We hire out handling cells to factories for seasonal peaks. Our axes move from site to site, are refitted by different crews and run hard, so we need a sturdier belt-driven linear axis.

1. Quantity and price: 300 a year, at about 3,000 euros each. Tooling must pay back within two years.
2. Travel: 780 mm from stop to stop, with 90 kg aboard, at 5 m/s and 40 m/s². Repeat within 0.1 mm.
3. Drive: our braked gear motors give 367 N m at 680 rpm. We need 5,250 N of belt pull.
4. Motor side: a journal 35 h7, 65 long, with a 10 mm keyway to DIN 6885, ending 108 from the mounting face. Round it, a centring collar 136 across and 20 high, and four M10 threads on 173 x 80. The opposite side has the same face without a journal, for our carrying brackets.
5. Carriage loads: 16,800 N in regular work, for 10,000 km. Single peaks, through the middle of the guide: 41,440 N down or sideways, 21,000 N up.
6. Tool plates: M8 T-nuts (DIN 508) in two rows 124 apart. Centring rings of 16 mm stand 80 apart, and of 12 mm 248 apart.
7. Mounting: M8 T-nuts underneath, in two rows 120 apart. Crews must be able to add nuts later.
8. Limits: 2,000 long, 330 wide over the journal, 225 high, 120 kg.
9. Surroundings: -10 to 60 °C, with dust and chips falling from above. The top stays closed wherever the carriage stands.
10. Overrun: the stops must hold a carriage that is driven into them at a crawl with full pull. Our limit switches guard faster moves.
11. Service: the belt is changed on site with hand tools, with the frame still bolted down. Other repairs go to our depot.
12. Maker: a machine shop for linear equipment. Its longest milling bed takes 1,500 mm.

# The design

**One pulley size fits both speed and pull**

The motor's torque and speed are given, so the travel per turn has to serve both targets. With a 20 mm tooth pitch, 22 teeth give 440 mm a turn and a pitch radius of 440 / 2π = 70.03 mm. That yields 680 x 0.44 / 60 = 4.99 m/s and 367 / 0.07003 = 5,241 N. With 21 teeth the speed falls to 4.76 m/s, and with 23 the pull falls to 5,013 N. I take 22.

**What the belt does to everything else**

Each run is tensioned to 5,250 N, which at 20 °C keeps the slack run from going loose. When the carriage stands close to the drive, nearly all the pull adds to one short run. The tight run then reaches at most 10,500 N, and the drive shaft sees at most 10,500 + 5,250 = 15,750 N. At the idler end about a third of the pull adds to both of the idler's runs: 2 x (5,250 + 1,750) = 14,000 N.

The belt is a 75 wide AT20 in polyurethane with steel cords. Its ends lie in toothed clamps inside the carriage, twelve teeth each. At an estimated 1,080 N a tooth that holds 13 kN, to be confirmed by a pull test. A 50 wide belt would need 15 teeth a clamp, and would make carriage and frame 120 longer.

An endless belt could not be put through the frame's closed lower chamber at all, so the belt is an open length. Four M8 bolt each clamp's heel to the carriage, at 10,500 / 4 = 2.6 kN each. A steel plate, pressed down by two M10 set screws, keeps the teeth engaged.

**A frame that fits the milling bed**

The two clamps in line make the carriage 536 long, and 538 over their heels. Add 780 of travel and 19 at each end for the buffers, and the frame is 1,356 long. A single profile that also housed both pulleys would be 204 + 1,356 + 207 = 1,767, too long for the bed. The pulleys therefore get heads of their own, each held by two dowels and four long M10. The belt pulls both heads onto the frame.

The frame is extruded 6063. A welded steel box of 165 x 160 with 8 mm walls would weigh about 53 kg against 41 kg, before it had a single slot or rail seat, and would use up nearly all of the mass limit. The extrusion brings the T-slots, a closed chamber for the lower belt run and the bed for the rail. Only the rail's seat and the ends are milled.

**One rail, for the price**

Two rails would resist sideways tipping better, but they add two runner blocks and a second seat to be milled parallel. The price aim decides for one.

For 10,000 km at 16,800 N the pair of blocks needs 16.8 x 100^(1/3) = 78 kN, on a 100 km rating. Two blocks count as 2^0.7 times one, so each needs 48 kN. A slim size 35 block has 51.8 kN. The blocks stand 268 apart. M8 screws every 80 hold the rail to a steel nut strip, so a rail change doesn't wear threads in the aluminium.

**Keeping chips out without bellows**

Bellows that fold to a sixth of 780 take 130 at each end. The axis would grow to 2,055 and the frame to 1,616, both over their limits. A steel strip, 89 wide and 0.3 thick, lies instead on magnets beside the opening and passes through the carriage.

An acetal deflector in each end cap lifts it over a radius of 150. The bending stress is 190,000 x 0.3 / 300 = 190 MPa, low for hard spring steel. An oiled felt behind each cap's nose wipes the strip and lays it down again.

**The drive head**

The shaft is heat-treated 42CrMo4, as its torque reverses in every cycle. At the journal's keyway, on a 30 mm core, the shear is 367,000 / 5,301 = 69 MPa. The pulley is 6061 to keep its inertia low. It is shrunk on with 0.08 of interference, and a key stands behind the fit. I estimate that the loosest fit carries 580 N m at 75 °C, to be tested.

Two sealed 6407 bearings carry about 7.9 kN each, against a catalogue rating near 55 kN. A circlip locates the journal's bearing, and the far one floats. Both sit in identical milled flanges, which also form the two centring collars. The flange screws lie behind the bearings and leave the mounting faces free. The price is that a bearing change means stripping the head on a bench.

**The idler and its take-up**

The idler turns on two sealed 6307 bearings on a C45 axle, whose flattened ends slide in grooves of the housing. Two M12 screws through the end plate pull it outward, with 14 of take-up and 10 of slack. The pulley is steel, because an aluminium one would lose most of its grip on the bearings at 60 °C.

**Processes at 300 a year**

Frame, both housings and carriage are extruded. Milling the drive housing's chamber from a solid block would turn 87 x 151 x 204 mm, 7.2 kg, into chips each time. Caps, deflectors and hole plugs are moulded, at two to sixteen per axis. Shaft, axle and pulleys are turned, and the drive pulley is then hobbed. Cover, end plate and buffer plates are laser-cut. Rail, blocks, belt, bearings, buffers, magnets, nipples and warning plates are bought.

**Cables and grease**

Nothing on the carriage needs a cable. The sides have a groove for a cable duct, and there are threads for a switch cam and a switch bracket. One nipple on either side of the carriage greases both blocks.

**Assembly and belt change**

The rail goes in first, then the carriage with its blocks slides on from the end. The drive head is built on the bench: the pulley, warmed to 150 °C, lies in the housing while the shaft is pushed through. Both heads are bolted on, the idler slides in, and the belt is threaded and clamped. After tensioning come the caps, strip and plugs, and last the warning plates.

For a new belt, the crew takes off the tool plate, strip, caps, drive cover, end plate and the plugs over the set screws, undoes the set screws and the clamps' M8, and draws the clamps out through the frame's opening. The frame stays bolted down.

**Check against the brief**

1. Price and tooling: not costed; quotes are needed against 3,000 euros each and payback over 600 axes. The single rail, extrusions, shared flanges and laser-cut plates serve them.
2. Travel: met, 780. Speed: 4.99 m/s, 0.3 % short. Acceleration: not shown. An estimated 112 kg of moving mass leaves 5,241 - 112 x 40 = 761 N for friction and the pulleys' inertia, still to be worked out. Repeatability: to be tested; the drive pulley's gaps have no backlash.
3. Pull: 5,241 N before friction, 0.2 % short. A question to the buyer: are this and the 4.99 m/s enough, or can the motors give 5 x 60 / 0.44 = 682 rpm and 5,250 x 0.07003 = 368 N m?
4. Motor and bracket faces: met, with a journal 35 h7 x 65, keyway 10, ending 108 out, and on both sides a 136 x 20 collar and four M10 on 173 x 80.
5. Regular load: (84.1 / 16.8)³ x 100 = 12,500 km through the middle of the guide; off-centre loads shorten this. It isn't shown as met until preload and the tool's tipping at 40 m/s² are included. Peak down: 20.7 kN a block, to be checked against the catalogue's static rating. Peak up: met, at most 10.5 kN on one rail screw, half an M8's proof load. Peak sideways: to be tested. Between carriage and base, twelve screws hold about 31 kN by friction and two dowels must take the other 10 kN, which has to be calculated. Away from its locating shoulder, the rail can shift by its 0.1 of play, so its seat must be widened on the free side to take a wedge.
6. Tool plates: positions met, with slots 124 apart and ring holes of 16 and 12 at 80 and 248. The holes' fits aren't in the model yet and must be added.
7. Mounting: met, in rows 120 apart. The lower slots run on through the idler head, and its end plate is notched for the nuts.
8. Size: met, 1,795 x 293 x 203. Mass: met on estimate, 92.5 kg from 41 kg plus 38 kg a metre of frame. The long carriage and steel idler may bring it to about 104 kg, so it must be weighed.
9. Temperature and dust: to be tested. Strip, caps and carriage cover the opening at every position. At 60 °C the frame outgrows the belt's cords by about 1,550 x 0.000012 x 40 = 0.7 mm, so belt tension must be recalculated hot and cold.
10. Stops: the buffer plates hold at a crawl. They see 335 MPa at full pull, and are tempered alloy steel that yields near 900. The buffers' own capacity at 5,250 N isn't shown; their maker must state it.
11. Belt change: met; the 76 wide clamps pass the 82 wide opening.
12. Milling bed: met, 1,356.

There are four trade-offs. A full-speed crash carries about 1,400 J, far beyond the buffers, so the limit switches must work. One rail limits sideways tipping to an estimated 340 N m. The axis runs back freely, so upright use depends on the motor's brake. That brake holds nothing once the belt parts or is taken off, so the axis is for level use only. A yellow aluminium plate, 120 x 50, says so on either side of the idler head, where neither the motor nor a cable duct hides it. The drive bearings are depot work.

design.py (build123d, millimetres) builds the pieces and their assembly, and ends with product, the parts list, where each made piece names the folder of its shop programs. Its other words: bodies: what moves as one, the first standing still; joins: how the copies of a body hold; joints: a tree, each at 0 in the pose drawn; stops: copies that meet at the end of a range; couples: gears, screws, belts and cables; order: each copy with the way it comes from, and how far; show: about six seconds of the product at work; stands: false if it is held, hung or bolted down; mounted: what a wall, door or bench holds; bends: pressed aside as the other moves; in_place: wound, tied or threaded where it sits; carries: the load of its use; yearly: how many are made in a year; spec: the ratings, loads, sizes and flows of such a product; tools: tool points with their payload; tolerances: datums, sizes and fits that matter, by piece. Part 1 of 2:

FILE: design.py
"""Toothed-belt linear module, size 165, with a steel cover strip and a bare drive journal.

X runs along the frame toward the idler, Y across it, Z up; the origin is the middle of the frame's underside.
"""

import math

from build123d import *


# Metric threads
PITCH = {4: 0.7, 5: 0.8, 6: 1, 8: 1.25, 10: 1.5, 12: 1.75}
CORE = {4: 3.3, 5: 4.2, 6: 5, 8: 6.8, 10: 8.5, 12: 10.2}
CLEAR = {4: 4.5, 6: 6.6, 8: 9, 10: 11, 12: 13.5}
SUNK = {4: 9.2, 6: 13.6}  # countersinks for ISO 10642
screw_thread, top_thread, plate_thread, nipple_tapped = 14, 13, 19, 9  # depths of blind threads
lead_in, drill_point = 0.5, 0.3  # a drill's point is 0.3 of its diameter long
draft, core_draft = 1, 0.6

# Frame
frame_l, frame_w = 1356, 165
frame_end, side = frame_l / 2, frame_w / 2
shoulder_z, ledge_z, ridge_z = 160, 162, 166
ledge_y, ridge_y = 64, 59
t_slot = (10.2, 6.5, 17, 8.5)  # mouth, lip, width and height of the room: DIN 508 M8 T-nuts and DIN 557 M10 square nuts
t_slot_zs = (38, 130)
duct_slot, duct_slot_z = (9, 2.5, 12, 3), 88
floor_slot_y = 60  # two T-slots in the underside, 120 apart; their nuts slide in through the idler head
opening_y, lip_z = 41, 161.5  # opening under the cover strip
room_y, room_z = 54, 58  # room for the guide
return_chamber = (80, 7, 20)  # width, floor and roof round the belt's lower run
frame_voids = [(16, 44, 35, 50), (61, 69, 66, 100)]  # y from, y to, z from, z to
tie_places = [(64, 146), (55, 26)]  # y and z of the M10 screws that hold the housings
tie_l, tie_grip, tie_thread, tie_head_d = 220, 193, 30, 17.5
dowel_d, dowel_l, dowel_depth, dowel_slot = 8, 20, 11, 10
end_dowel = (60, 54)  # y and z of the dowels between frame and housings
magnet_w, magnet_t = 3.5, 1.5

# Guide: ball rail and two slim runner blocks of size 35
rail_l, rail_w, rail_h, rail_z = 1350, 34, 31.85, 55
rail_pitch, rail_holes, rail_seat_h, rail_plug_d, rail_plug_t = 80, 17, 20.5, 15, 3
rail_xs = [(k - (rail_holes - 1) / 2) * rail_pitch for k in range(rail_holes)]
rail_recess_w, seat_stock = rail_w + 0.1, 0.5
nut_strip_w, nut_strip_t, nut_lip = 16, 10, 5
block_l, block_body_l, block_w, block_h, block_gap = 110.5, 80, 70, 48, 7
block_pattern, block_thread, block_port_x = 50, 13, 47.5
block_x = 134
block_z = rail_z + block_h

# Belt 75 AT20 and its pulleys, 440 mm a turn
axis_z = 81
belt_w, belt_pitch, belt_teeth, pulley_teeth = 75, 20, 177, 22
tooth_h, tooth_tip, tooth_flank, belt_back = 5, 10, 25, 3
tooth_r, gap_r = 1.75, 1  # corners of the belt's teeth, and of the gaps that take them
crest_r = 2.5  # the root radius of an AT20 belt's teeth, to ISO 17396; the crests of pulley and clamps have the same
pulley_r = 68.6  # over the tips; the cords run on a pitch circle of 140.06
centres = (belt_teeth - pulley_teeth) * belt_pitch / 2
belt_land_z = axis_z + pulley_r
tread_r = pulley_r - tooth_h  # the tips of the belt's teeth bear here; the drive pulley's gaps have no backlash
pulley_w, pulley_bore, bore_bevel = 77, 45, 1
rim_d, rim_t, rim_flare, rim_flare_d = 146, 3.5, 12, 133  # both pulleys guide the belt between rims, which open by 12 degrees
rim_tip = rim_t - (rim_d - rim_flare_d) / 2 * math.tan(math.radians(rim_flare))
rim_bore, rim_screw_r, rim_screws, rim_thread = 96, 56, 4, 9  # the drive pulley's rims are screwed on after hobbing
idler_w = pulley_w + 2 * rim_t

# Drive head
drive_l = 204
drive_x = -frame_end - drive_l / 2
drive_chamber = (87, 6, 157)  # width, floor and roof
cover_w, cover_t = 162, 5
cover_places = [(y, z) for y in (-68, 68) for z in (29, 107)]
flange_t, flange_zs, flange_play = 8, (3, 157), 0.4
drive_wall_y = side - flange_t
tooling_pattern, tooling_head = (146, 34), (16, 7)  # holes that hold the housing for boring; the flanges close them
collar_d, collar_h, collar_blend, collar_bevel = 136, 20, 5, 1
motor_pattern, motor_thread = (173, 80), 20  # four M10 a side for a reducer or motor mount
pilot_d, pilot_y = 95, 54  # the flange's pilot seats on its bore's floor, right under the screws
plate_gap = 0.05  # behind the flange's plate, so that the screws don't strain the bearing's seat
boss_d, boss_y, boss_play = 110, 62.5, 0.5  # the flange's boss round the bearing
shaft_hole_d, bearing_relief_d, bearing_relief = 62, 82, 1.5
bearing_play, bearing_float = 0.1, 1.5  # a circlip locates the journal's bearing; the far one has none, and floats 1.5 each way
flange_screw_r, flange_screws, flange_screw_y, flange_head_d = 38, 6, 59.5, 11  # behind the bearing
drive_bearing, drive_bearing_y = (35, 100, 25, 58, 86), 66.5  # 6407: bore, outside, width, inner and outer shoulder
journal_d, journal_l, journal_reach = 35, 65, 108  # 35 h7
journal_end = side + journal_reach
journal_key = (10, 5, 56)  # keyway to DIN 6885: width, depth, length
pulley_key, key_h, hub_keyway = (14, 5.5, 70), 9, 3.8  # DIN 6885 A 14 x 9 x 70, behind the shrink fit
shaft_collar_d, shaft_tail, shaft_fillet = 52, 98.5, 0.8
seat_over, slip = 0.01, 0.02  # k6 under the bearings; the flanges' pilots slide in
pulley_grip = 0.08  # the pulley is shrunk on at 150 C; the loosest fit still carries 580 N m by friction at 75 C
hub_lead_d = 44.5  # the shaft beyond the pulley's seat, which leads it into the warm bore
sleeve_d, sleeve_grip = 44, 0.04  # shrunk on warm
thrust_d, thrust_t, thrust_bore = 56, 10, 35.1
thrust_neck = (48, 3)  # a puller's claws grip behind the thrust ring
bearing_face_y = drive_bearing_y + drive_bearing[2]
far_bearing_y = drive_bearing_y + bearing_float
far_face_y = far_bearing_y + drive_bearing[2]
sleeve_y = bearing_face_y + thrust_t
sleeve_l = journal_end - journal_l - sleeve_y
spare_xs = (16, 45)  # blanked threads in the drive housing's ridge, from the frame's end

# Circlips to DIN 471 and DIN 472 by their size: groove diameter, thickness, groove width, width of the ring
CLIPS = {35: (33, 1.5, 1.6, 3.9), 80: (83.5, 2.5, 2.65, 7), 100: (103.5, 3, 3.15, 8.4)}
clip_turn = -107

# Idler head
idler_l, end_plate_t = 207, 8
idler_x = drive_x + centres
idler_end = frame_end + idler_l
idler_chamber = (87, 6, 157)  # width, floor and roof
corner_x, corner_z, corner_top = 184, 119, 155.5  # open corners round the heads of the upper housing screws
corner_ys = (73, 54)
end_plate_ear = [(70, 137), (ridge_y, 154)]
notch_play = 1  # the end plate clears the four lower T-slots all round, so that their nuts slide through
end_plate_places = [(y, z) for y in (-56, 56) for z in (54, 107)]
bracket_xs, bracket_y, bracket_spot_d, bracket_spot = (81, 110), 65, 10, 7  # M6 threads for a switch bracket, from the frame's end
idler_bearing, idler_bearing_y = (35, 80, 21, 49, 68), 13  # 6307
idler_seat_d = idler_bearing[1] - 0.04  # P7: the warmed steel pulley shrinks onto the outer rings, which takes 0.02 of their C4 play
axle_end, axle_flat_y, axle_flats, axle_runout, axle_collar_d, axle_play = 66, 38, 26, 6.5, 44, 0.6
# Two M12 pull the axle toward the end plate, to 5,250 N in each run of the belt, and are thread-locked once it tracks.
tension_y, tension_l = 55, 130  # their 36 of thread give 14 of take-up and 10 of slack
warning_plate = (120, 50, 0.5, 3)  # length, height, thickness and corner; it lies between the T-slots in the housing's side

# Buffers; they catch a slow overrun, and the customer's limit switches set the working stroke
buffer_d, buffer_h, buffer_z = 30, 20, 123
buffer_plate_l, buffer_plate_w, buffer_plate_t, buffer_plate_r, buffer_plate_z = 126, 40, 8, 7, 119
buffer_screw_y, buffer_screw_z, buffer_sunk = 53, 109, 0.3
buffer_recess, recess_play, recess_r = 9, 1, 6.5

# Carriage
carriage_x = -86
carriage_l, carriage_w, carriage_z = 536, 160, 203
carriage_end = carriage_l / 2
carriage_slot_y, carriage_slot_bevel = 62, 2.2
nut_window = (25, 18, 7.5, 3.5)  # length, width, depth and corner: the T-slots are open at their ends, where the nuts drop in
plug_d, plug_h, plug_wall, plug_bevel = 21, 6, 2, 0.3
plug_skirt, plug_play, plug_bead, plug_bead_z, plug_groove = 1.2, 0.1, 0.35, -5, (22.8, 1.6)  # a bead snaps into a groove
plug_pitch, plug_y = 37, 32
belt_screw_x, belt_screw_y = 231, 18.5
centring_holes = [(40, 16, 3.1), (124, 12, 2.1)]  # x, diameter and depth, for centring rings
cam_xs, cam_z, cam_thread = (170, 26), 178, 12  # M8 threads for a switching cam
nipple_z, nipple_recess_d, nipple_recess = 177, 14, 5
wiper_l, wiper_t, wiper_zs = carriage_l - 0.5, 2, (161, 200.5)  # shut in by the caps; glass-filled, so that it grows with the carriage
wall_y = carriage_w / 2 - wiper_t
dovetail_z, dovetail, wiper_play = 189, (4, 6.5, 2.5), 0.2  # mouth, floor and depth of the wiper's groove
wing_z, neck_y, box_y, box_z = 167.5, 40, 52, 160  # neck and belt tunnel inside the frame
tunnel_y, tunnel_zs, foot_z = 39, (138, 153.2), 123
channel_y, channel_zs = 46, (182.5, 194)  # channel for the cover strip
access_d, foot_screw_z = 13.5, 129.5
gallery_d, riser_y, riser_d, slant, slant_z, slant_spot, slant_thread = 7, 43.5, 4, 45, 144.1, 2.5, 6.5  # grease passages
base_l, base_w, base_rim, base_screw_z, block_seat_w = 380, 100, 2, 112, block_w + 0.1
base_dowels = [(-60, 28), (60, 28)]
groove_w, groove_depth, o_ring, o_ring_recess = 4, 2.5, (6, 2), (10.4, 1.6)
clamp_w, clamp_teeth, first_tooth_x = 76, 12, 30  # belt clamps: twelve teeth bear 13 kN, and the tight run pulls 10.5
clamp_x = first_tooth_x - belt_pitch / 2 - 2
heel_x, heel_t, heel_z = 249, 20, 108
heel_notch = tunnel_zs[0] - foot_z + 1
heel_screws, heel_screw_pitch, heel_grip, heel_thread = 4, 19, 10, 18  # M8, along the belt's pull
pressure_l, pressure_w, pressure_t, pressure_play = 248, 60, 8, 0.5  # a plate on the belt's back, in a groove of the tunnel's roof
belt_squeeze, belt_screw_l = 0.2, 20  # two M10 set screws at 8 N m press the plate into the belt
pressure_z = belt_land_z + belt_back - belt_squeeze
pressure_roof_z = belt_land_z + belt_back + pressure_t + pressure_play

# Caps and strip deflectors
cap_l, cap_w, cap_z, cap_h, cap_fall = 104, 156, 164, 33, 4.5
cap_wall, cap_corner_r, cap_edge_r, root_r = 3, 7, 5, 0.8
cap_notch_y, cap_nose_notch, nose_gap = 60.5, 4, 0.9
felt_t, felt_r, felt_press = 6, 1, 1  # an oiled felt behind the cap's nose wipes the strip and presses it back on the magnets
felt_wall, felt_pocket_z, felt_grip = 1.3, 10, 0.2  # its pocket squeezes it on every side
cap_root_ys, cap_root_notch = (69, 48), 22
lug_x, lug_d, lug_web, lug_h, gusset_l = 9, 8, 2.4, 11.5, 25  # lugs under the carriage's T-slots
lug_pocket_w, lug_head, tapping_clear = 11, (7.5, 3.2), 4  # their screws are sunk in the slots' floors
deflector_l, deflector_w, deflector_hump_w, deflector_z, deflector_wall = 48, 119, 92, 171, 2.5
deflector_x, deflector_rib_ys = 0.5, (-22, 0, 22)
post_places, post_d, post_hole = [(x, y) for x in (12, 38) for y in (-53, 53)], 8, 2.9

# Cover strip and its clamps
strip_w, strip_t = 89, 0.3
strip_z, strip_r, strip_slope = 184, 150, 18  # the strip rises through the carriage
strip_rad = math.radians(strip_slope)
strip_straight = (strip_z - ridge_z - (2 * strip_r + strip_t) * (1 - math.cos(strip_rad))) / math.sin(strip_rad)
strip_ramp = (2 * strip_r + strip_t) * math.sin(strip_rad) + strip_straight * math.cos(strip_rad)
strip_clamp_l, strip_clamp_w, strip_clamp_t, strip_clamp_bevel, strip_clamp_r = 54, 118, 9, 1.5, 3
strip_clamp_pattern = (29, 96)
strip_clamp_xs = (-frame_end - 171.5, frame_end + 182.5)
strip_xs = (strip_clamp_xs[0] - 22, strip_clamp_xs[1] + 22)

# Travel between the buffers, 780, and the shaft's angle at which the teeth mesh
half_stroke = frame_end + buffer_recess - buffer_plate_t - buffer_h - heel_x - heel_t
feed = pulley_teeth * belt_pitch / 360
first_tooth = (carriage_x + first_tooth_x - drive_x) % belt_pitch
shaft_turn = 90 - first_tooth / feed + 3 * 360 / pulley_teeth

X, Y, Z = Vector(1, 0, 0), Vector(0, 1, 0), Vector(0, 0, 1)
BELOW, ABOVE = (Align.CENTER, Align.CENTER, Align.MAX), (Align.CENTER, Align.CENTER, Align.MIN)
BOTH = (-1, 1)


def grid(dx, dy, x=0, y=0):
    """The four corners of a hole pattern."""
    return [(x + i * dx / 2, y + j * dy / 2) for i in BOTH for j in BOTH]


def ring_of(r, count):
    """Places spread evenly on a circle."""
    return [(r * math.cos(2 * math.pi * k / count), r * math.sin(2 * math.pi * k / count)) for k in range(count)]


# Hole patterns that several pieces share
ties = [(s * y, z) for y, z in tie_places for s in BOTH]
end_dowels = [(s * end_dowel[0], end_dowel[1]) for s in BOTH]
motor_places = grid(*motor_pattern, 0, axis_z)
tooling_places = grid(*tooling_pattern, 0, axis_z)
buffer_screws = [(s * buffer_screw_y, buffer_screw_z) for s in BOTH]
flange_circle, rim_circle = ring_of(flange_screw_r, flange_screws), ring_of(rim_screw_r, rim_screws)
foot_screws = [(s * block_x + k * plug_pitch, t * plug_y) for s in BOTH for k in (-1, 0, 1) for t in BOTH]
belt_screws = grid(2 * belt_screw_x, 2 * belt_screw_y)
block_screws = [p for s in BOTH for p in grid(block_pattern, block_pattern, s * block_x)]
heel_places = [((k - (heel_screws - 1) / 2) * heel_screw_pitch, (foot_z + tunnel_zs[0]) / 2) for k in range(heel_screws)]
lug_screws = grid(carriage_l - 2 * lug_x, 2 * carriage_slot_y)
slot_floor_z = carriage_z - t_slot[1] - t_slot[3]
port_xs = [s * (block_x - block_port_x) for s in BOTH]
drive_top_threads = [*grid(*strip_clamp_pattern, strip_clamp_xs[0] - drive_x), *[(drive_l / 2 - x, s * strip_clamp_pattern[1] / 2) for x in spare_xs for s in BOTH]]
idler_top_threads = grid(*strip_clamp_pattern, strip_clamp_xs[1] - frame_end)
bracket_threads = [(x, s * bracket_y) for x in bracket_xs for s in BOTH]
slant_out = Vector(0, -math.cos(math.radians(slant)), -math.sin(math.radians(slant)))
slant_mouth = Vector(0, -box_y, slant_z - foot_z) - slant_out * slant_spot
slant_l = (nipple_z - 1.5 - slant_z) / math.sin(math.radians(slant)) - slant_spot
riser_l = slant_z + (box_y - riser_y) * math.tan(math.radians(slant)) - foot_z - 1


def facing(normal, point):
    """A place whose Z points out of a face."""
    return Plane(origin=point, z_dir=normal).location


def holes(normal, points, *steps):
    """Stepped holes into the piece in hand, each step a diameter and a depth."""
    with Locations(*[facing(normal, p) for p in points]):
        for d, depth in steps:
            Cylinder(d / 2, depth, align=BELOW, mode=Mode.SUBTRACT)


def countersinks(normal, points, d, mouth):
    """90 degree countersinks on holes of diameter d."""
    with Locations(*[facing(normal, p) for p in points]):
        Cone(d / 2, mouth / 2, (mouth - d) / 2, align=BELOW, mode=Mode.SUBTRACT)


def thread(d, depth):
    """The steps of a blind tapped hole."""
    return (d, depth), (CORE[d], depth + 3 * PITCH[d])


def dowel_holes(normal, points, drilled=dowel_depth + 1):
    holes(normal, points, (dowel_d, dowel_depth), (dowel_d - 0.2, drilled))
    countersinks(normal, points, dowel_d, dowel_d + 2 * lead_in)


def slot_cutter():
    """A dowel's slot with its lead-in."""
    with BuildPart() as cutter:
        for over, depth, taper in ((2 * lead_in, lead_in, 45), (0, dowel_depth, 0)):
            with BuildSketch():
                SlotOverall(dowel_slot + over, dowel_d + over)
            extrude(amount=-depth, taper=taper)
    return cutter.part


def dowel_seats(normal, points):
    """The loose side of two dowels: a hole that locates, and a slot that clocks."""
    dowel_holes(normal, points[:1])
    holes(normal, points[1:], (dowel_d - 0.2, dowel_depth + 1))
    add(Plane(points[1], Vector(points[1]) - Vector(points[0]), normal) * slot_cutter(), mode=Mode.SUBTRACT)


def outline(corners):
    """A sketch through corners (u, v) or (u, v, radius)."""
    with BuildSketch() as sketch:
        Polygon(*[c[:2] for c in corners], align=None)
        for radius in sorted({c[2] for c in corners if len(c) > 2}):
            spots = [c[:2] for c in corners if radius in c[2:]]
            fillet([v for v in sketch.vertices() if any(math.dist((v.X, v.Y), s) < 1e-4 for s in spots)], radius)
    return sketch.sketch


def mirrored(half):
    """A whole outline from its right half."""
    return [*half, *[(-c[0], *c[1:]) for c in reversed(half)]]


def slot(at, along, size, bevel=0):
    """The corners of a T-slot in an edge that runs anticlockwise."""
    mouth, lip, width, height = size
    rim = [(mouth / 2 + bevel, 0), (mouth / 2, bevel)] if bevel else [(mouth / 2, 0, 0.8)]
    half = [*rim, (mouth / 2, lip, 0.5), (width / 2, lip, 0.5), (width / 2, lip + height, 0.8)]
    return [(at[0] - u * along[0] - v * along[1], at[1] - u * along[1] + v * along[0], *r) for u, v, *r in mirrored(half)]


def void(y0, y1, z0, z1, radius):
    with Locations(((y0 + y1) / 2, (z0 + z1) / 2)):
        RectangleRounded(abs(y1 - y0), z1 - z0, radius, mode=Mode.SUBTRACT)


def turned(corners):
    """The half section of a turned piece, from corners (radius, z) or (radius, z, fillet)."""
    return Plane.XZ * outline(corners)


def ridge(corner_r):
    """Shoulder, ledge and ridge, which frame and housings share."""
    return [(side, shoulder_z, corner_r), (ledge_y, shoulder_z, 0.5), (ledge_y, ledge_z, 0.8), (ridge_y, ledge_z, 0.5), (ridge_y, ridge_z, 0.8)]


def frame_section():
    """The frame as extruded, with stock in the rail's seat."""
    recess_y, nut_y, nut_z = rail_recess_w / 2 - seat_stock, nut_strip_w / 2 + 0.3, rail_z - nut_lip
    half = [*slot((floor_slot_y, 0), (1, 0), t_slot), (side, 0, 3),
            *slot((side, t_slot_zs[0]), (0, 1), t_slot), *slot((side, duct_slot_z), (0, 1), duct_slot), *slot((side, t_slot_zs[1]), (0, 1), t_slot),
            *ridge(4), (opening_y + magnet_w, ridge_z), (opening_y + magnet_w, ridge_z - magnet_t), (opening_y, ridge_z - magnet_t),
            (opening_y, lip_z, 1.5), (room_y, lip_z, 3), (room_y, room_z, 6), (recess_y, room_z), (recess_y, rail_z + seat_stock),
            (CLEAR[8] / 2, rail_z + seat_stock), (CLEAR[8] / 2, nut_z, 0.5), (nut_y, nut_z), (nut_y, nut_z - nut_strip_t - 1, 0.8)]
    with BuildSketch() as section:
        add(outline(mirrored(half)))
        void(-return_chamber[0] / 2, return_chamber[0] / 2, *return_chamber[1:], 3)
        for y0, y1, z0, z1 in frame_voids:
            for s in BOTH:
                void(s * y0, s * y1, z0, z1, 3)
        with Locations(*ties):
            Circle(CORE[10] / 2, mode=Mode.SUBTRACT)
    return section.sketch


def make_frame():
    with BuildPart() as frame:
        extrude(Plane.YZ.offset(-frame_end) * frame_section(), frame_l)
        with Locations((0, 0, rail_z)):
            Box(frame_l, rail_recess_w, room_z - rail_z, align=ABOVE, mode=Mode.SUBTRACT)
        for s in BOTH:
            holes(X * s, [(s * frame_end, y, z) for y, z in ties], (10, tie_thread))
            dowel_holes(X * s, [(s * frame_end, y, z) for y, z in end_dowels], dowel_depth)
    return frame.part


def make_nut_strip():
    with BuildPart() as strip:
        Box(rail_l, nut_strip_w, nut_strip_t, align=BELOW)
        holes(Z, [(x, 0, 0) for x in rail_xs], (8, nut_strip_t))
    return strip.part


def buffer_pocket(x):
    """The recess for a buffer plate in a housing's inner face."""
    with BuildSketch(Plane.YZ.offset(x - buffer_recess)) as pocket:
        with Locations((0, buffer_plate_z)):
            RectangleRounded(buffer_plate_l + recess_play, buffer_plate_w + recess_play, recess_r)
    return pocket.sketch


def drive_section(stock=0.0):
    """The drive housing as extruded: each bearing flange lies between two lips, in a recess that has stock all round."""
    low, high, wall = flange_zs[0] - flange_play + stock, flange_zs[1] + flange_play - stock, drive_wall_y + stock
    with BuildSketch() as section:
        add(outline(mirrored([(side, 0, 1.5), (side, low), (wall, low), (wall, high), (side, high), *ridge(2)])))
        void(-drive_chamber[0] / 2, drive_chamber[0] / 2, *drive_chamber[1:], 4)
        with Locations(*ties):
            Circle(CLEAR[10] / 2, mode=Mode.SUBTRACT)
    return section.sketch


def make_drive_housing():
    end = drive_l / 2
    with BuildPart() as housing:
        extrude(Plane.YZ.offset(-end) * drive_section(), drive_l)
        for s in BOTH:
            centre = [(0, s * drive_wall_y, axis_z)]
            holes(Y * s, centre, (boss_d + 2 * boss_play, drive_wall_y - boss_y + boss_play), (pilot_d, drive_wall_y - pilot_y), (shaft_hole_d, drive_wall_y))
            countersinks(Y * s, [(0, s * (boss_y - boss_play), axis_z)], pilot_d, pilot_d + 2 * lead_in)
            holes(Y * s, [(x, s * pilot_y, axis_z + z) for x, z in flange_circle], (6, pilot_y))
            holes(Y * s, [(x, s * drive_wall_y, z) for x, z in motor_places], *thread(10, motor_thread))
            holes(Y * s, [(x, s * drive_wall_y, z) for x, z in tooling_places], tooling_head, (CLEAR[6], drive_wall_y))
            with Locations(*[facing(Y * s, (x, s * (drive_wall_y - tooling_head[1]), z)) for x, z in tooling_places]):
                Cone(0, tooling_head[0] / 2, drill_point * tooling_head[0], align=BELOW, mode=Mode.SUBTRACT)
        holes(-X, [(-end, y, z) for y, z in ties], (tie_head_d, drive_l - tie_grip))
        holes(-X, [(-end, y, z) for y, z in cover_places], *thread(6, screw_thread))
        holes(Z, [(x, y, ridge_z) for x, y in drive_top_threads], *thread(6, top_thread))
        dowel_seats(X, [(end, y, z) for y, z in end_dowels])
        extrude(buffer_pocket(end), 2 * buffer_recess, mode=Mode.SUBTRACT)
        holes(X, [(end - buffer_recess, y, z) for y, z in buffer_screws], *thread(6, screw_thread))
    return housing.part


def make_bearing_flange():
    """Z runs outward from the module's middle plane, Y up from the shaft's axis."""
    _, seat_d, width, *_ = drive_bearing
    groove_d, _, groove_width, _ = CLIPS[seat_d]
    face, clip = side + collar_h, drive_bearing_y + width
    with BuildPart() as flange:
        with Locations((0, sum(flange_zs) / 2 - axis_z, side)):
            Box(drive_l - flange_play, flange_zs[1] - flange_zs[0], flange_t - plate_gap, align=BELOW)
        revolve(turned([(0, pilot_y), (pilot_d / 2 - slip - lead_in, pilot_y), (pilot_d / 2 - slip, pilot_y + lead_in), (pilot_d / 2 - slip, boss_y), (boss_d / 2, boss_y), (boss_d / 2, side - 1),
                        (collar_d / 2 + collar_blend + 1, side - 1), (collar_d / 2 + collar_blend + 1, side), (collar_d / 2, side, collar_blend), (collar_d / 2, face - collar_bevel), (collar_d / 2 - collar_bevel, face), (0, face)]), Axis.Z)
        holes(Z, [(0, 0, face)], (seat_d, face - drive_bearing_y + bearing_play), (bearing_relief_d, face - drive_bearing_y + bearing_relief), (shaft_hole_d, face))
        countersinks(Z, [(0, 0, face)], seat_d, seat_d + 2 * lead_in)
        holes(Z, [(0, 0, clip + groove_width)], (groove_d, groove_width))
        holes(Z, [(x, y, drive_bearing_y) for x, y in flange_circle], (flange_head_d, drive_bearing_y - flange_screw_y), (CLEAR[6], drive_bearing_y))
        holes(Z, [(x, y, side) for x, y in grid(*motor_pattern)], (CLEAR[10], flange_t))
    return flange.part


cover_outline = mirrored([(cover_w / 2, 0, 3), (cover_w / 2, shoulder_z, 3), (ridge_y + 2, shoulder_z, 2), (ridge_y, ridge_z, 2)])


def make_drive_cover():
    with BuildPart() as cover:
        extrude(outline(cover_outline), cover_t)
        screws = [(y, z, cover_t) for y, z in cover_places]
        holes(Z, screws, (CLEAR[6], cover_t))
        countersinks(Z, screws, CLEAR[6], SUNK[6])
    return cover.part


def clip_groove(size, seat_r, z, way):
    """The corners of a circlip groove that begins at z, in rising order."""
    low, high = sorted((z, z + way * CLIPS[size][2]))
    return [(seat_r, low), (CLIPS[size][0] / 2, low), (CLIPS[size][0] / 2, high), (seat_r, high)]


seat_r, hub_r, journal_r = drive_bearing[0] / 2 + seat_over / 2, (pulley_bore + pulley_grip) / 2, journal_d / 2 - 0.005
journal_key_z = journal_end - journal_l / 2
keyways = [(pulley_key, pulley_bore, 0), (journal_key, journal_d, journal_key_z)]
shaft_bevel, journal_bevel = 1, 1.5


def make_drive_shaft():
    """Z runs from the module's middle plane toward the journal; both keyways look along X."""
    b, collar_r, lead_r = shaft_bevel, shaft_collar_d / 2, hub_lead_d / 2
    with BuildPart() as shaft:
        revolve(turned([(0, -shaft_tail), (seat_r - b, -shaft_tail), (seat_r, b - shaft_tail), *clip_groove(35, seat_r, -far_face_y, -1),
                        (seat_r, -far_bearing_y, shaft_fillet), (lead_r - lead_in, -far_bearing_y), (lead_r, lead_in - far_bearing_y), (lead_r, -pulley_w / 2 - 2 * b), (hub_r, -pulley_w / 2),
                        (hub_r, pulley_w / 2, shaft_fillet), (collar_r, pulley_w / 2), (collar_r, drive_bearing_y - lead_in), (collar_r - lead_in, drive_bearing_y),
                        (seat_r, drive_bearing_y, shaft_fillet), (seat_r, sleeve_y + sleeve_l), (journal_r, sleeve_y + sleeve_l + b),
                        (journal_r, journal_end - journal_bevel), (journal_r - journal_bevel, journal_end), (0, journal_end)]), Axis.Z)
        for (width, depth, length), d, z in keyways:
            with BuildSketch(Plane.YZ.offset(d / 2 - depth)):
                with Locations((0, z)):
                    SlotOverall(length, width, rotation=90)
            extrude(amount=depth + 1, mode=Mode.SUBTRACT)
    return shaft.part


sleeve_bore = 2 * seat_r - sleeve_grip


def make_ring(bore, outside, height, bevel=0):
    with BuildPart() as ring:
        Cylinder(outside / 2, height, align=ABOVE)
        if bore:
            Cylinder(bore / 2, height, align=ABOVE, mode=Mode.SUBTRACT)
        if bevel:
            chamfer(ring.edges().filter_by(GeomType.CIRCLE), bevel)
    return ring.part


def make_thrust_ring():
    """Spreads the sleeve's thrust over the bearing's inner ring, and draws the sleeve off when a puller grips it."""
    with BuildPart() as ring:
        add(make_ring(thrust_bore, thrust_d, thrust_t, lead_in))
        add(make_ring(thrust_neck[0], thrust_d + 1, thrust_neck[1]), mode=Mode.SUBTRACT)
    return ring.part


def make_shaft_sleeve():
    """Holds the thrust ring on the bearing, and is the coupling's abutment."""
    return make_ring(sleeve_bore, sleeve_d, sleeve_l, lead_in)


def tooth(corner_r, over=1.0):
    """An AT20 tooth, or its gap, that hangs from the belt's land at v = 0, run on by over."""
    slope = math.tan(math.radians(tooth_flank))
    return outline(mirrored([(tooth_tip / 2, -tooth_h, corner_r), (tooth_tip / 2 + (tooth_h + over) * slope, over)]))


def rooted_tooth(corner_r, over=1.0):
    """The same on a straight land, into which its flanks run out round."""
    root = tooth_tip / 2 + tooth_h * math.tan(math.radians(tooth_flank))
    return outline(mirrored([(tooth_tip / 2, -tooth_h, corner_r), (root, 0, crest_r), (root + crest_r, 0), (root + crest_r, over)]))


def make_drive_pulley():
    gap = tooth(gap_r)
    with BuildPart() as pulley:
        with BuildSketch() as teeth:
            Circle(pulley_r)
            with PolarLocations(pulley_r, pulley_teeth):
                add(gap, rotation=-90, mode=Mode.SUBTRACT)
            fillet([v for v in teeth.vertices() if math.isclose(math.hypot(v.X, v.Y), pulley_r, abs_tol=1e-4)], crest_r)
            Circle(pulley_bore / 2, mode=Mode.SUBTRACT)
        extrude(amount=pulley_w / 2, both=True)
        for s in BOTH:
            countersinks(Z * s, [(0, 0, s * pulley_w / 2)], pulley_bore, pulley_bore + 2 * bore_bevel)
            holes(Z * s, [(x, y, s * pulley_w / 2) for x, y in rim_circle], *thread(4, rim_thread))
        Box(pulley_bore / 2 + hub_keyway, pulley_key[0], pulley_w, align=(Align.MIN, Align.CENTER, Align.CENTER), mode=Mode.SUBTRACT)
    return pulley.part


def make_pulley_rim():
    """Its origin lies on the face that meets the drive pulley."""
    with BuildPart() as rim:
        revolve(turned([(rim_bore / 2, 0), (rim_flare_d / 2, 0), (rim_d / 2, rim_t - rim_tip), (rim_d / 2, rim_t), (rim_bore / 2, rim_t)]), Axis.Z)
        screws = [(x, y, rim_t) for x, y in rim_circle]
        holes(Z, screws, (CLEAR[4], rim_t))
        countersinks(Z, screws, CLEAR[4], SUNK[4])
    return rim.part


def idler_section():
    """The idler housing as extruded: the frame's six T-slots run on, and the axle slides in two grooves."""
    half_w, floor, roof = idler_chamber[0] / 2, *idler_chamber[1:]
    low, high, deep = axis_z - (axle_flats + axle_play) / 2, axis_z + (axle_flats + axle_play) / 2, axle_end + axle_play
    with BuildSketch() as section:
        add(outline(mirrored([*slot((floor_slot_y, 0), (1, 0), t_slot), (side, 0, 3), *slot((side, t_slot_zs[0]), (0, 1), t_slot), *slot((side, t_slot_zs[1]), (0, 1), t_slot), *ridge(4)])))
        add(outline(mirrored([(half_w, floor, 2), (half_w, low, 1), (deep, low, 0.8), (deep, high, 0.8), (half_w, high, 1), (half_w, roof, 2)])), mode=Mode.SUBTRACT)
        with Locations(*ties):
            Circle(CLEAR[10] / 2, mode=Mode.SUBTRACT)
    return section.sketch


corner_mouth = [(side + 8, corner_z), (side + 8, ridge_z + 8), (ridge_y, ridge_z + 8)]
corner_steps = [(corner_x, [*corner_mouth, (ridge_y, corner_top, 4.5), (corner_ys[0], corner_top, 8), (corner_ys[0], corner_z, 4.5)]),
                (tie_grip, [*corner_mouth, (ridge_y, corner_top + 1, 1), (corner_ys[1], corner_top - 4, 4.5), (corner_ys[1], corner_z, 4.5)])]


def make_idler_housing():
    with BuildPart() as housing:
        extrude(Plane.YZ * idler_section(), idler_l)
        for x, corners in corner_steps:
            for s in BOTH:
                extrude(Plane.YZ.offset(x) * outline([(s * y, *rest) for y, *rest in corners[::s]]), idler_l - x, dir=X, mode=Mode.SUBTRACT)
        holes(X, [(idler_l, y, z) for y, z in ties if z < axis_z], (tie_head_d, idler_l - tie_grip))
        holes(X, [(idler_l, y, z) for y, z in end_plate_places], *thread(8, plate_thread))
        holes(Z, [(x, y, ridge_z) for x, y in idler_top_threads], *thread(6, top_thread))
        holes(Z, [(x, y, ridge_z) for x, y in bracket_threads], (bracket_spot_d, bracket_spot), (6, ridge_z - tie_places[0][1]))
        dowel_seats(-X, [(0, y, z) for y, z in end_dowels])
        extrude(buffer_pocket(0), 2 * buffer_recess, mode=Mode.SUBTRACT)
        holes(-X, [(buffer_recess, y, z) for y, z in buffer_screws], *thread(6, screw_thread))
    return housing.part


notch_depth, notch_half = t_slot[1] + t_slot[3] + notch_play, t_slot[2] / 2 + notch_play
notch = mirrored([(notch_half, 0, 2), (notch_half, notch_depth, 2)])
end_plate_outline = mirrored([*[(floor_slot_y - u, v, r) for u, v, r in notch], (side, 0, 3), *[(side - v, t_slot_zs[0] - u, r) for u, v, r in notch],
                              (side, corner_z, 2), (end_plate_ear[0][0], corner_z, 2), (*end_plate_ear[0], 10), (*end_plate_ear[1], 4), (ridge_y, ridge_z, 2)])
tension_places = [(s * tension_y, axis_z) for s in BOTH]


def make_idler_end_plate():
    with BuildPart() as plate:
        extrude(outline(end_plate_outline), end_plate_t)
        holes(Z, [(y, z, end_plate_t) for y, z in end_plate_places], (CLEAR[8], end_plate_t))
        holes(Z, [(y, z, end_plate_t) for y, z in tension_places], (CLEAR[12], end_plate_t))
    return plate.part


idler_clip_y = idler_bearing_y + idler_bearing[2]


def make_idler_pulley():
    """The tips of the belt's teeth run on a plain tread between two rims. It is steel, so that its fit on the bearings holds when warm."""
    end, bore_r, rim_r = idler_w / 2, idler_seat_d / 2, rim_d / 2
    half = [(bore_r, end - bore_bevel), (bore_r + bore_bevel, end), (rim_r - lead_in, end), (rim_r, end - lead_in), (rim_r, end - rim_tip), (rim_flare_d / 2, end - rim_t), (tread_r, end - rim_t)]
    with BuildPart() as pulley:
        revolve(turned([*[(r, -z) for r, z in half], *half[::-1], *clip_groove(80, bore_r, idler_clip_y, 1)[::-1], *clip_groove(80, bore_r, -idler_clip_y, -1)[::-1]]), Axis.Z)
    return pulley.part


axle_r = idler_bearing[0] / 2 - 0.005


def make_idler_axle():
    half = [(axle_collar_d / 2, idler_bearing_y), (axle_r, idler_bearing_y, shaft_fillet), *clip_groove(35, axle_r, idler_clip_y, 1), (axle_r, axle_end - shaft_bevel), (axle_r - shaft_bevel, axle_end), (0, axle_end)]
    with BuildPart() as axle:
        revolve(turned([*[(r, -z, *f) for r, z, *f in half[::-1]], *half]), Axis.Z)
        with BuildSketch(Plane.YZ):
            with Locations(*grid(axle_flats + axle_collar_d, 2 * axle_flat_y + axle_collar_d)):
                RectangleRounded(axle_collar_d, axle_collar_d, axle_runout)
        extrude(amount=axle_collar_d / 2, both=True, mode=Mode.SUBTRACT)
        holes(X, [(axle_collar_d / 2, 0, s * tension_y) for s in BOTH], (12, axle_collar_d))
    return axle.part


def make_buffer_plate():
    with BuildPart() as plate:
        with BuildSketch():
            RectangleRounded(buffer_plate_l, buffer_plate_w, buffer_plate_r)
        extrude(amount=-buffer_plate_t)
        screws = [(y, z - buffer_plate_z, 0) for y, z in buffer_screws]
        holes(Z, screws, (CLEAR[6], buffer_plate_t))
        countersinks(Z, screws, CLEAR[6], SUNK[6] + 2 * buffer_sunk)
        holes(Z, [(0, buffer_z - buffer_plate_z, 0)], (8, buffer_plate_t))
    return plate.part


def dovetail_corners(play):
    mouth, floor, depth = dovetail
    return [(wall_y, dovetail_z - mouth / 2 + play), (wall_y - depth + play, dovetail_z - floor / 2 + 1.5 * play), (wall_y - depth + play, dovetail_z + floor / 2 - 1.5 * play), (wall_y, dovetail_z + mouth / 2 - play)]


def carriage_section(stock=0.0):
    """The carriage as extruded, with stock on its top and under its foot; heights as in the module."""
    edge, groove_y = carriage_w / 2, pressure_w / 2 + pressure_play
    top_slot = slot((carriage_slot_y, carriage_z + stock), (-1, 0), (t_slot[0], t_slot[1] + stock, *t_slot[2:]), carriage_slot_bevel + stock)
    rise, inward = slant_spot / -slant_out.Z, 2 * slant_spot * -slant_out.Y
    drill_face = [(box_y, slant_z - rise), (box_y - inward, slant_z - rise + inward * slant_out.Z / slant_out.Y, 0.5), (box_y, slant_z + rise)]
    half = [(box_y - 1 - stock, foot_z - stock), (box_y, foot_z + 1), *drill_face, (box_y, box_z, 3), (neck_y, box_z, 1.5), (neck_y, wing_z, 1), (wall_y, wing_z, 0.5), *dovetail_corners(0), (wall_y, wiper_zs[1] + wiper_play),
            (edge, wiper_zs[1] + wiper_play), (edge, carriage_z - 1.2), (edge - 1.2 - stock, carriage_z + stock), *top_slot]
    with BuildSketch() as section:
        add(outline(mirrored(half)))
        add(outline(mirrored([(tunnel_y, tunnel_zs[0], 0.8), (tunnel_y, tunnel_zs[1], 1.5), (groove_y, tunnel_zs[1], 0.8), (groove_y, pressure_roof_z, 0.8)])), mode=Mode.SUBTRACT)
        void(-channel_y, channel_y, *channel_zs, 1)
    return section.sketch


def make_carriage():
    """Its origin is the middle of the foot."""
    top = carriage_z - foot_z
    with BuildPart() as carriage:
        extrude(Plane.YZ.offset(-carriage_end) * Pos(0, -foot_z) * carriage_section(), carriage_l)
        holes(Z, [(x, y, top) for x, y in foot_screws], (plug_d, plug_h), (access_d, carriage_z - foot_screw_z), (CLEAR[8], top))
        holes(Z, [(x, y, top) for x, y in belt_screws], (plug_d, plug_h), (access_d, carriage_z - channel_zs[0]), (10, carriage_z - pressure_roof_z))
        countersinks(Z, [(x, y, top) for x, y in foot_screws + belt_screws], plug_d, plug_d + 2 * plug_bevel)
        holes(Z, [(x, y, top - plug_h + plug_groove[1]) for x, y in foot_screws + belt_screws], plug_groove)
        for x, d, depth in centring_holes:
            holes(Z, [(s * x, 0, top) for s in BOTH], (d, depth))
        with BuildSketch(Plane.XY.offset(top)):
            with Locations(*grid(carriage_l, 2 * carriage_slot_y)):
                RectangleRounded(2 * nut_window[0], nut_window[1], nut_window[3])
        extrude(amount=-nut_window[2], mode=Mode.SUBTRACT)
        with BuildSketch(Plane.XY.offset(wing_z - foot_z)):
            with Locations(*grid(carriage_l, 2 * carriage_slot_y)):
                SlotCenterToCenter(2 * lug_x, lug_pocket_w)
        extrude(amount=lug_h, mode=Mode.SUBTRACT)
        holes(Z, [(x, y, slot_floor_z - foot_z) for x, y in lug_screws], lug_head, (tapping_clear, slot_floor_z - wing_z))
        dowel_seats(-Z, [(x, y, 0) for x, y in base_dowels])
        for s in BOTH:
            with Locations((s * carriage_end, 0, 0)):
                Box(2 * (carriage_end - heel_x), 2 * box_y, heel_notch, align=ABOVE, mode=Mode.SUBTRACT)
            holes(X * s, [(s * heel_x, y, z - foot_z) for y, z in heel_places], *thread(8, heel_thread))
            holes(Y * s, [(s * x, s * wall_y, cam_z - foot_z) for x in cam_xs], *thread(8, cam_thread))
            holes(Y * s, [(0, s * wall_y, nipple_z - foot_z)], (nipple_recess_d, nipple_recess), (8, nipple_recess + nipple_tapped), (gallery_d, wall_y))
        # Grease runs from the gallery between the nipples past the belt and down to the foot
        holes(slant_out, [slant_mouth], (5, slant_thread), (CORE[5], slant_l))
        holes(-Z, [(0, -riser_y, 0)], (riser_d, riser_l))
    return carriage.part


def make_carriage_base():
    """Joins the runner blocks to the carriage's foot, which covers its grease groove. Its origin is the middle of its top."""
    thick = foot_z - block_z
    with BuildPart() as base:
        Box(base_l, base_w, thick + base_rim, align=BELOW)
        with Locations((0, 0, -thick)):
            Box(base_l, block_seat_w, base_rim, align=BELOW, mode=Mode.SUBTRACT)
        holes(Z, [(x, y, 0) for x, y in block_screws], (access_d, foot_z - base_screw_z), (CLEAR[8], thick))
        holes(Z, [(x, y, 0) for x, y in foot_screws], (8, thick + base_rim))
        dowel_holes(Z, [(x, y, 0) for x, y in base_dowels])
        with BuildSketch():
            SlotCenterToCenter(port_xs[1] - port_xs[0], groove_w)
            with Locations((0, -riser_y / 2)):
                SlotCenterToCenter(riser_y, groove_w, rotation=90)
        extrude(amount=-groove_depth, mode=Mode.SUBTRACT)
        holes(-Z, [(x, 0, -thick) for x in port_xs], o_ring_recess, (groove_w, thick))
    return base.part


clamp_gap_xs = [first_tooth_x + k * belt_pitch - heel_x for k in range(clamp_teeth + 1)]


def make_belt_clamp():
    """Slides into the carriage's tunnel with the belt's end in its teeth. Its heel is bolted to the carriage's foot, and meets the buffer; the origin is the corner that seats."""
    top, low, start, gap = belt_land_z - tunnel_zs[0], heel_z - tunnel_zs[0], clamp_x - heel_x, rooted_tooth(gap_r)
    with BuildPart() as clamp:
        with BuildSketch(Plane.XZ.offset(-clamp_w / 2)):
            add(outline([(start, 0), (0, 0), (0, low), (heel_t, low), (heel_t, top), (start, top)]))
            with Locations(*[(x, top) for x in clamp_gap_xs]):
                add(gap, mode=Mode.SUBTRACT)
        extrude(amount=clamp_w)
        holes(X, [(heel_t, y, z - tunnel_zs[0]) for y, z in heel_places], (access_d, heel_t - heel_grip), (CLEAR[8], heel_t))
    return clamp.part


def make_pressure_plate():
    """Holds the belt's teeth down in the clamp. Its origin lies under its outer end."""
    with BuildPart() as plate:
        Box(pressure_l, pressure_w, pressure_t, align=(Align.MAX, Align.CENTER, Align.MIN))
    return plate.part


def wiper_section():
    """Its origin lies on the nipple's axis, in the carriage's side."""
    corners = [(wall_y, wiper_zs[0], 0.5), (wall_y + wiper_t, wiper_zs[0], 0.5), (wall_y + wiper_t, wiper_zs[1]), (wall_y, wiper_zs[1]), *dovetail_corners(wiper_play)[::-1]]
    return outline([(y - wall_y, z - nipple_z, *r) for y, z, *r in corners])


def make_side_wiper():
    """Runs 1 clear of the frame's shoulder, as a gap seal."""
    with BuildPart() as wiper:
        extrude(Plane.YZ.offset(-wiper_l / 2) * wiper_section(), wiper_l)
        holes(Y, [(0, wiper_t, 0)], (nipple_recess_d, wiper_t))
        holes(Y, [(x, wiper_t, cam_z - nipple_z) for x in cam_xs], (CLEAR[8], wiper_t))
    return wiper.part


def cap_body(inset):
    """The cap's outside, or with an inset the room in it. X runs away from the carriage."""
    with BuildPart() as body:
        with BuildSketch():
            RectangleRounded(2 * (cap_l - inset), cap_w - 2 * inset, cap_corner_r - inset)
        extrude(amount=cap_h + 2 * cap_fall, taper=draft)
        split(bisect_by=Plane(origin=(0, 0, cap_h - inset), z_dir=(cap_fall / cap_l, 0, 1)), keep=Keep.BOTTOM)
        fillet(body.faces().sort_by(Axis.Z)[-1].edges(), cap_edge_r - inset)
        split(bisect_by=Plane(origin=(inset, 0, 0), z_dir=(1, 0, -math.tan(math.radians(core_draft)))), keep=Keep.TOP)
    return body.part


bar_z = ridge_z + strip_t + nose_gap - cap_z
felt_x = cap_l - cap_wall - felt_t
felt_top = cap_h - cap_wall - (felt_x + felt_t / 2) * cap_fall / cap_l
felt_h = round(felt_top + cap_z - ridge_z - strip_t + felt_press, 1)
nose_notch = mirrored([(cap_notch_y + 0.5, 0), (cap_notch_y, cap_nose_notch), (strip_w / 2 - 0.5, cap_nose_notch), (strip_w / 2 - 1.5, bar_z)])
lug_z, post_z = wing_z - cap_z, deflector_z + deflector_wall - cap_z
lug_notch = mirrored([(cap_root_ys[0] + 0.5, 0), (cap_root_ys[0], lug_z)])
root_notch = mirrored([(cap_root_ys[1] + 1.5, 0), (cap_root_ys[1], cap_root_notch, 1.5)])
core_slope = math.tan(math.radians(core_draft))


def cap_lug():
    """A boss on a web, which runs on behind the cap's root wall as a gusset; in the cap's middle plane."""
    roof = cap_h - cap_wall + 0.5
    with BuildPart() as lug:
        extrude(Plane.YZ * outline(mirrored([(0.6, lug_z), (0.95, roof)])), gusset_l, dir=X)
        extrude(Plane.XZ * outline([(1, lug_z), (cap_wall + 1, lug_z), (gusset_l, roof), (1, roof)]), lug_web, both=True, mode=Mode.INTERSECT)
        with BuildSketch(Plane.XY.offset(lug_z)):
            with Locations((-lug_x, 0)):
                Rectangle(lug_x + 2, lug_web, align=(Align.MIN, Align.CENTER))
                Circle(lug_d / 2)
        extrude(amount=lug_h, taper=core_draft)
        with Locations((-lug_x, 0, lug_z)):
            Cone(post_hole / 2 - lug_h * core_slope, post_hole / 2, lug_h, align=ABOVE, mode=Mode.SUBTRACT)
    return lug.part


def felt_pocket():
    """Three walls that hold the felt against the cap's nose."""
    height = felt_top - felt_pocket_z + 1
    with BuildPart() as pocket:
        for grow, taper, mode in ((felt_wall, -core_draft, Mode.ADD), (0, core_draft, Mode.SUBTRACT)):
            with BuildSketch(Plane.XY.offset(felt_pocket_z)):
                with Locations((felt_x + felt_t, 0)):
                    RectangleRounded(2 * (felt_t + grow - felt_grip), strip_w + 2 * (grow - felt_grip), lead_in + grow)
            extrude(amount=height, taper=taper, mode=mode)
        add(cap_body(cap_wall / 2), mode=Mode.INTERSECT)
    return pocket.part


def make_carriage_cap():
    """Its nose stands clear of the strip, and carries the felt."""
    with BuildPart() as cap:
        add(cap_body(0))
        add(cap_body(cap_wall), mode=Mode.SUBTRACT)
        extrude(Plane.YZ.offset(cap_l - 2 * cap_wall) * outline(nose_notch), 3 * cap_wall, mode=Mode.SUBTRACT)
        for notch in (lug_notch, root_notch):
            extrude(Plane.YZ.offset(-cap_wall) * outline(notch), 3 * cap_wall, mode=Mode.SUBTRACT)
        with Locations(*[(0, s * carriage_slot_y) for s in BOTH]):
            add(cap_lug())
        add(felt_pocket())
        for x, y in post_places:
            height = cap_h - x * cap_fall / cap_l - cap_wall - post_z
            with Locations((x, y, post_z)):
                Cone(post_d / 2 - 0.5, post_d / 2 - 0.2, height + 1, align=ABOVE)
                fillet(cap.edges(Select.NEW), root_r)
                Cone(post_hole / 2, post_hole / 2 - height * core_slope, height, align=ABOVE, mode=Mode.SUBTRACT)
    return cap.part


def make_strip_felt():
    """As cut, before the strip presses it; its origin is the middle of the edge that lies in the pocket."""
    with BuildPart() as felt:
        with BuildSketch():
            with Locations((0, -felt_h / 2)):
                RectangleRounded(strip_w, felt_h, felt_r)
        extrude(amount=felt_t)
    return felt.part


def deflector_hump(inset):
    """The ramp that the strip runs over, or with an inset the room under it."""
    with BuildPart() as hump:
        with BuildSketch():
            with Locations((deflector_x + deflector_l / 2, 0)):
                RectangleRounded(deflector_l - 2 * inset, deflector_hump_w - 2 * inset, 4 - inset)
        extrude(amount=strip_z - deflector_z + 1, taper=2 * draft)
        with Locations((0, 0, strip_z - deflector_z - strip_r)):
            Cylinder(strip_r - inset, deflector_w, rotation=(90, 0, 0), mode=Mode.INTERSECT)
    return hump.part


def make_strip_deflector():
    with BuildPart() as deflector:
        with BuildSketch():
            with Locations((deflector_x + deflector_l / 2, 0)):
                RectangleRounded(deflector_l - 7, deflector_w, 4)
        extrude(amount=deflector_wall, taper=2 * draft)
        add(deflector_hump(0))
        add(deflector_hump(deflector_wall), mode=Mode.SUBTRACT)
        with BuildPart() as ribs:
            for y in deflector_rib_ys:
                with BuildSketch(Plane.YZ):
                    with Locations((y, 0)):
                        Polygon(*mirrored([(0.7, 0), (0.9, strip_z - deflector_z)]), align=None)
                extrude(amount=deflector_x + deflector_l)
            add(deflector_hump(deflector_wall / 2), mode=Mode.INTERSECT)
        fillet([e for e in deflector.edges() if e.center().Z > root_r and any(abs(e.center().Y - y) < 1 for y in deflector_rib_ys) and e.bounding_box().size.Y < 1], root_r)
        holes(Z, [(x, y, deflector_wall) for x, y in post_places], (tapping_clear, deflector_wall))
    return deflector.part


def make_carriage_plug():
    """Tapped in with a mallet. Its origin is the middle of its top."""
    r, crest = (plug_d - plug_play) / 2, plug_d / 2 + plug_bead
    with BuildPart() as plug:
        revolve(turned([(0, 0), (0, -plug_wall), (r - plug_skirt - 0.1, -plug_wall, 0.5), (r - plug_skirt, -plug_h), (r - 0.2, -plug_h),
                        (crest, plug_bead_z), (r, plug_bead_z + lead_in), (r - 0.05, 0)]), Axis.Z)
    return plug.part


def make_cover_strip():
    """Flat when free; the carriage lifts it off the magnets as it passes."""
    lift, rise, run = strip_z - ridge_z, 1 - math.cos(strip_rad), math.sin(strip_rad)
    with BuildPart() as strip:
        with BuildSketch(Plane.XZ.offset(-strip_w / 2)):
            with BuildLine():
                for s, end in zip(BOTH, strip_xs):
                    crest, foot = carriage_x + s * carriage_end, carriage_x + s * (carriage_end + strip_ramp)
                    for t in (0, strip_t):
                        high, low = strip_r + t, strip_r + strip_t - t
                        upper, lower = (crest + s * high * run, lift + t - high * rise), (foot - s * low * run, t + low * rise)
                        Line((carriage_x, lift + t), (crest, lift + t))
                        TangentArc((crest, lift + t), upper, tangent=(s, 0))
                        Line(upper, lower)
                        TangentArc((foot, t), lower, tangent=(-s, 0))
                        Line((foot, t), (end, t))
                    Line((end, 0), (end, strip_t))
            make_face()
        extrude(amount=strip_w, dir=-Y)
    return strip.part


def make_strip_clamp():
    with BuildPart() as clamp:
        with BuildSketch():
            RectangleRounded(strip_clamp_l, strip_clamp_w, strip_clamp_r)
        extrude(amount=-strip_clamp_t)
        chamfer(clamp.edges().group_by(Axis.Z)[-1], strip_clamp_bevel)
        screws = [(x, y, 0) for x, y in grid(*strip_clamp_pattern)]
        holes(Z, screws, (CLEAR[6], strip_clamp_t))
        countersinks(Z, screws, CLEAR[6], SUNK[6])
    return clamp.part


# Bought parts


def rail_outline(play):
    y, top = rail_w / 2 + play, rail_h + play
    return mirrored([(y, 0), (y, 9 + play), (y - 4.5, 13.5 + play), (y - 4.5, 19.5 - play), (y, 24 - play), (y, top - 4), (y - 4, top)])


def make_rail():
    with BuildPart() as rail:
        extrude(Plane.YZ.offset(-rail_l / 2) * outline(rail_outline(0)), rail_l)
        holes(Z, [(x, 0, rail_h) for x in rail_xs], (rail_plug_d, rail_h - rail_seat_h), (CLEAR[8], rail_h))
    return rail.part


def make_runner_block():
    """Its origin lies under its middle, on the rail's base."""
    with BuildPart() as block:
        with Locations((0, 0, block_h)):
            Box(block_body_l, block_w, block_h - block_gap, align=BELOW)
            Box(block_l, block_w - 2, block_h - block_gap - 1, align=BELOW)
        extrude(Plane.YZ.offset(-block_l / 2) * outline(rail_outline(0.04)), block_l, mode=Mode.SUBTRACT)
        holes(Z, [(x, y, block_h) for x, y in grid(block_pattern, block_pattern)], (8, block_thread))
        holes(Z, [(-block_port_x, 0, block_h)], (groove_w, block_h - rail_h))
    return block.part


def on_belt(s):
    """The place on the belt's land that lies s along the pitch line from the top of the drive pulley."""
    lower, s = divmod(s, belt_teeth * belt_pitch / 2)
    place = Pos(min(s, centres), 0) * Rot(0, 0, -max(s - centres, 0) / feed) * Pos(0, pulley_r)
    return Pos(centres, 0) * Rot(0, 0, 180) * place if lower else place

def make_belt():
    # An open length whose ends butt in the middle of the carriage; the butt is closed
    belt_tooth = rooted_tooth(tooth_r)
    with BuildPart() as belt:
        with BuildSketch(Plane.XZ.offset(-belt_w / 2)):
            with Locations((centres / 2, 0)):
                SlotCenterToCenter(centres, 2 * (pulley_r + belt_back))
                SlotCenterToCenter(centres, 2 * pulley_r, mode=Mode.SUBTRACT)
            with Locations(*[on_belt(first_tooth + k * belt_pitch) for k in range(belt_teeth)]):
                add(belt_tooth)
        extrude(amount=belt_w)
    return belt.part


seal_t, seal_sunk = 1, 0.5


def ball_track(bearing, play=0.0):
    """The ring that the balls sweep."""
    bore, outside, width, *_ = bearing
    with BuildPart() as track:
        with Locations((0, 0, width / 2)):
            Torus((bore + outside) / 4, 0.15 * (outside - bore) + play)
    return track.part


def make_inner_ring(bearing):
    bore, _, width, inner, _ = bearing
    with BuildPart() as ring:
        add(make_ring(bore, inner, width, 1))
        add(ball_track(bearing, 0.05), mode=Mode.SUBTRACT)
    return ring.part


def make_outer_ring(bearing):
    """With a recess for each seal."""
    _, outside, width, inner, outer = bearing
    with BuildPart() as ring:
        Cylinder(outside / 2, width, align=ABOVE)
        chamfer(ring.edges().filter_by(GeomType.CIRCLE), 1)
        holes(Z, [(0, 0, width)], (outer, seal_t + seal_sunk), (inner + 0.1, width))
        holes(-Z, [(0, 0, 0)], (outer, seal_t + seal_sunk))
        add(ball_track(bearing))
    return ring.part


def make_seal(bearing):
    return make_ring(bearing[3] + 0.1, bearing[4], seal_t)


def make_circlip(size):
    """As it sits in its groove; it tapers toward its lugs, which look along X."""
    groove_d, thick, _, width = CLIPS[size]
    way = -1 if groove_d > size else 1
    r, taper, lug, spread = groove_d / 2, 0.32 * width, 0.7 * width, 17
    with BuildPart() as clip:
        with BuildSketch():
            edges = sorted([(r, 0), (r + way * (width - taper), -way * taper)], reverse=True)
            for (radius, x), mode in zip(edges, (Mode.ADD, Mode.SUBTRACT)):
                with Locations((x, 0)):
                    Circle(radius, mode=mode)
            Polygon((0, 0), *[(2 * r * math.cos(math.radians(spread)), s * 2 * r * math.sin(math.radians(spread))) for s in BOTH], align=None, mode=Mode.SUBTRACT)
            with PolarLocations(r + way * (lug + 0.3), 2, -spread, 4 * spread):
                Circle(lug)
                Circle(lug / 3.2, mode=Mode.SUBTRACT)
        extrude(amount=thick)
    return clip.part


def make_key():
    with BuildPart() as key:
        with BuildSketch(Plane.YZ.offset(pulley_bore / 2 - pulley_key[1])):
            SlotOverall(pulley_key[2], pulley_key[0], rotation=90)
        extrude(amount=key_h)
    return key.part


def make_buffer():
    with BuildPart() as buffer:
        Cylinder(buffer_d / 2, buffer_h, align=ABOVE)
        fillet(buffer.edges().sort_by(Axis.Z)[-1], 3)
        Cylinder(4, buffer_plate_t, align=BELOW)
    return buffer.part


def make_magnet_strip():
    with BuildPart() as strip:
        Box(frame_l - 2, magnet_w, magnet_t, align=BELOW)
    return strip.part


def make_warning_plate():
    """Printed for level use only: without its belt, an upright carriage falls."""
    length, height, thick, corner_r = warning_plate
    with BuildPart() as plate:
        with BuildSketch():
            RectangleRounded(length, height, corner_r)
        extrude(amount=thick)
    return plate.part


nipple_thread = 6.5


def make_nipple():
    with BuildPart() as nipple:
        with BuildSketch():
            RegularPolygon(4.5, 6, major_radius=False)
        extrude(amount=3)
        Cylinder(4, nipple_thread, align=BELOW)
        countersinks(Z, [(0, 0, 3)], 2.5, 7)
        holes(Z, [(0, 0, 3)], (2.5, 3 + nipple_thread))
    return nipple.part


def make_o_ring():
    with BuildPart() as ring:
        Torus(sum(o_ring) / 2, o_ring[1] / 2)
    return ring.part


def socket(d, z, keys):
    """A hexagon socket, as a sketch at the top of a screw."""
    with BuildSketch(Plane.XY.offset(z)) as hexagon:
        RegularPolygon(keys[d] / 2, 6, major_radius=False)
    return hexagon.sketch


def make_cap_screw(d, length):
    with BuildPart() as screw:
        Cylinder({6: 10, 8: 13, 10: 16, 12: 18}[d] / 2, d, align=ABOVE)
        chamfer(screw.edges().sort_by(Axis.Z)[-1], d / 10)
        Cylinder(d / 2, length, align=BELOW)
        extrude(socket(d, d, {6: 5, 8: 6, 10: 8, 12: 10}), -0.55 * d, mode=Mode.SUBTRACT)
    return screw.part


def make_sunk_screw(d, length):
    head = 2.24 * d
    with BuildPart() as screw:
        Cone(d / 2, head / 2, (head - d) / 2, align=BELOW)
        Cylinder(d / 2, length, align=BELOW)
        extrude(socket(d, 0, {4: 2.5, 6: 4}), -0.44 * d, mode=Mode.SUBTRACT)
    return screw.part


def make_set_screw(d, length):
    with BuildPart() as screw:
        Cylinder(d / 2, length, align=BELOW)
        chamfer(screw.edges().sort_by(Axis.Z)[0], 0.6)
        extrude(socket(d, 0, {5: 2.5, 6: 3, 10: 5}), -0.4 * length, mode=Mode.SUBTRACT)
    return screw.part


def make_tapping_screw(length):
    with BuildPart() as screw:
        revolve(turned([(0, -length), (0.35, -length), (1.75, 2.8 - length), (1.75, 0), (3.3, 0), (3.3, 1.7), (2.25, 2.9), (0, 2.9)]), Axis.Z)
    return screw.part


if __name__ == "__main__":
    def across(x, s=-1, turn=0):
        """On a pulley's axis in the middle plane, Z toward the side s."""
        return Pos(x, 0, axis_z) * Rot(0, 0, 90 * (1 + s)) * Rot(90, 0, 0) * Rot(0, 0, turn)

    def carriage_side(s):
        """The carriage's middle on the floor, X toward its end s."""
        return Pos(carriage_x, 0, 0) * Rot(0, 0, 90 * (1 - s))

    def sunk(normal, point, d):
        return facing(normal, point) * Pos(0, 0, (2.24 * d - SUNK[d]) / 2)

    on_carriage, shaft = carriage_side(1), across(drive_x, turn=shaft_turn)
    drive_seats = [across(drive_x, s) * Pos(0, 0, y) for s, y in zip(BOTH, (drive_bearing_y, far_bearing_y))]
    rim_seats = [shaft * Rot(turn, 0, 0) * Pos(0, 0, pulley_w / 2) for turn in (0, 180)]
    buffer_x = frame_end + buffer_recess - buffer_plate_t
    strip_clamp_z = ridge_z + strip_t + strip_clamp_t
    flange, buffer_plate, belt_clamp, belt_screw = make_bearing_flange(), make_buffer_plate(), make_belt_clamp(), make_set_screw(10, belt_screw_l)
    rim, pressure_plate, felt = make_pulley_rim(), make_pressure_plate(), make_strip_felt()
    wiper, cap, deflector, plug, strip_clamp = make_side_wiper(), make_carriage_cap(), make_strip_deflector(), make_carriage_plug(), make_strip_clamp()
    block, buffer, magnet, nipple, ring, warning = make_runner_block(), make_buffer(), make_magnet_strip(), make_nipple(), make_o_ring(), make_warning_plate()
    drive_inner, drive_outer, drive_seal = make_inner_ring(drive_bearing), make_outer_ring(drive_bearing), make_seal(drive_bearing)
    idler_inner, idler_outer, idler_seal = make_inner_ring(idler_bearing), make_outer_ring(idler_bearing), make_seal(idler_bearing)
    clip = {size: make_circlip(size) for size in CLIPS}
    m6x16, m8x20, m8x25, m8x35 = (make_cap_screw(*size) for size in ((6, 16), (8, 20), (8, 25), (8, 35)))
    tie, tension_screw, tapping = make_cap_screw(10, tie_l), make_cap_screw(12, tension_l), make_tapping_screw(16)
    sunk4x10, sunk6x16, sunk6x20, blank = make_sunk_screw(4, 10), make_sunk_screw(6, 16), make_sunk_screw(6, 20), make_set_screw(6, 6)
    dowel, washer, rail_plug = make_ring(0, dowel_d, dowel_l, 0.8), make_ring(13, 24, 2.5), make_ring(0, rail_plug_d, rail_plug_t)

    assembly = Compound(children=[
        Location((0, 0, 0)) * make_frame(),  # Frame-1
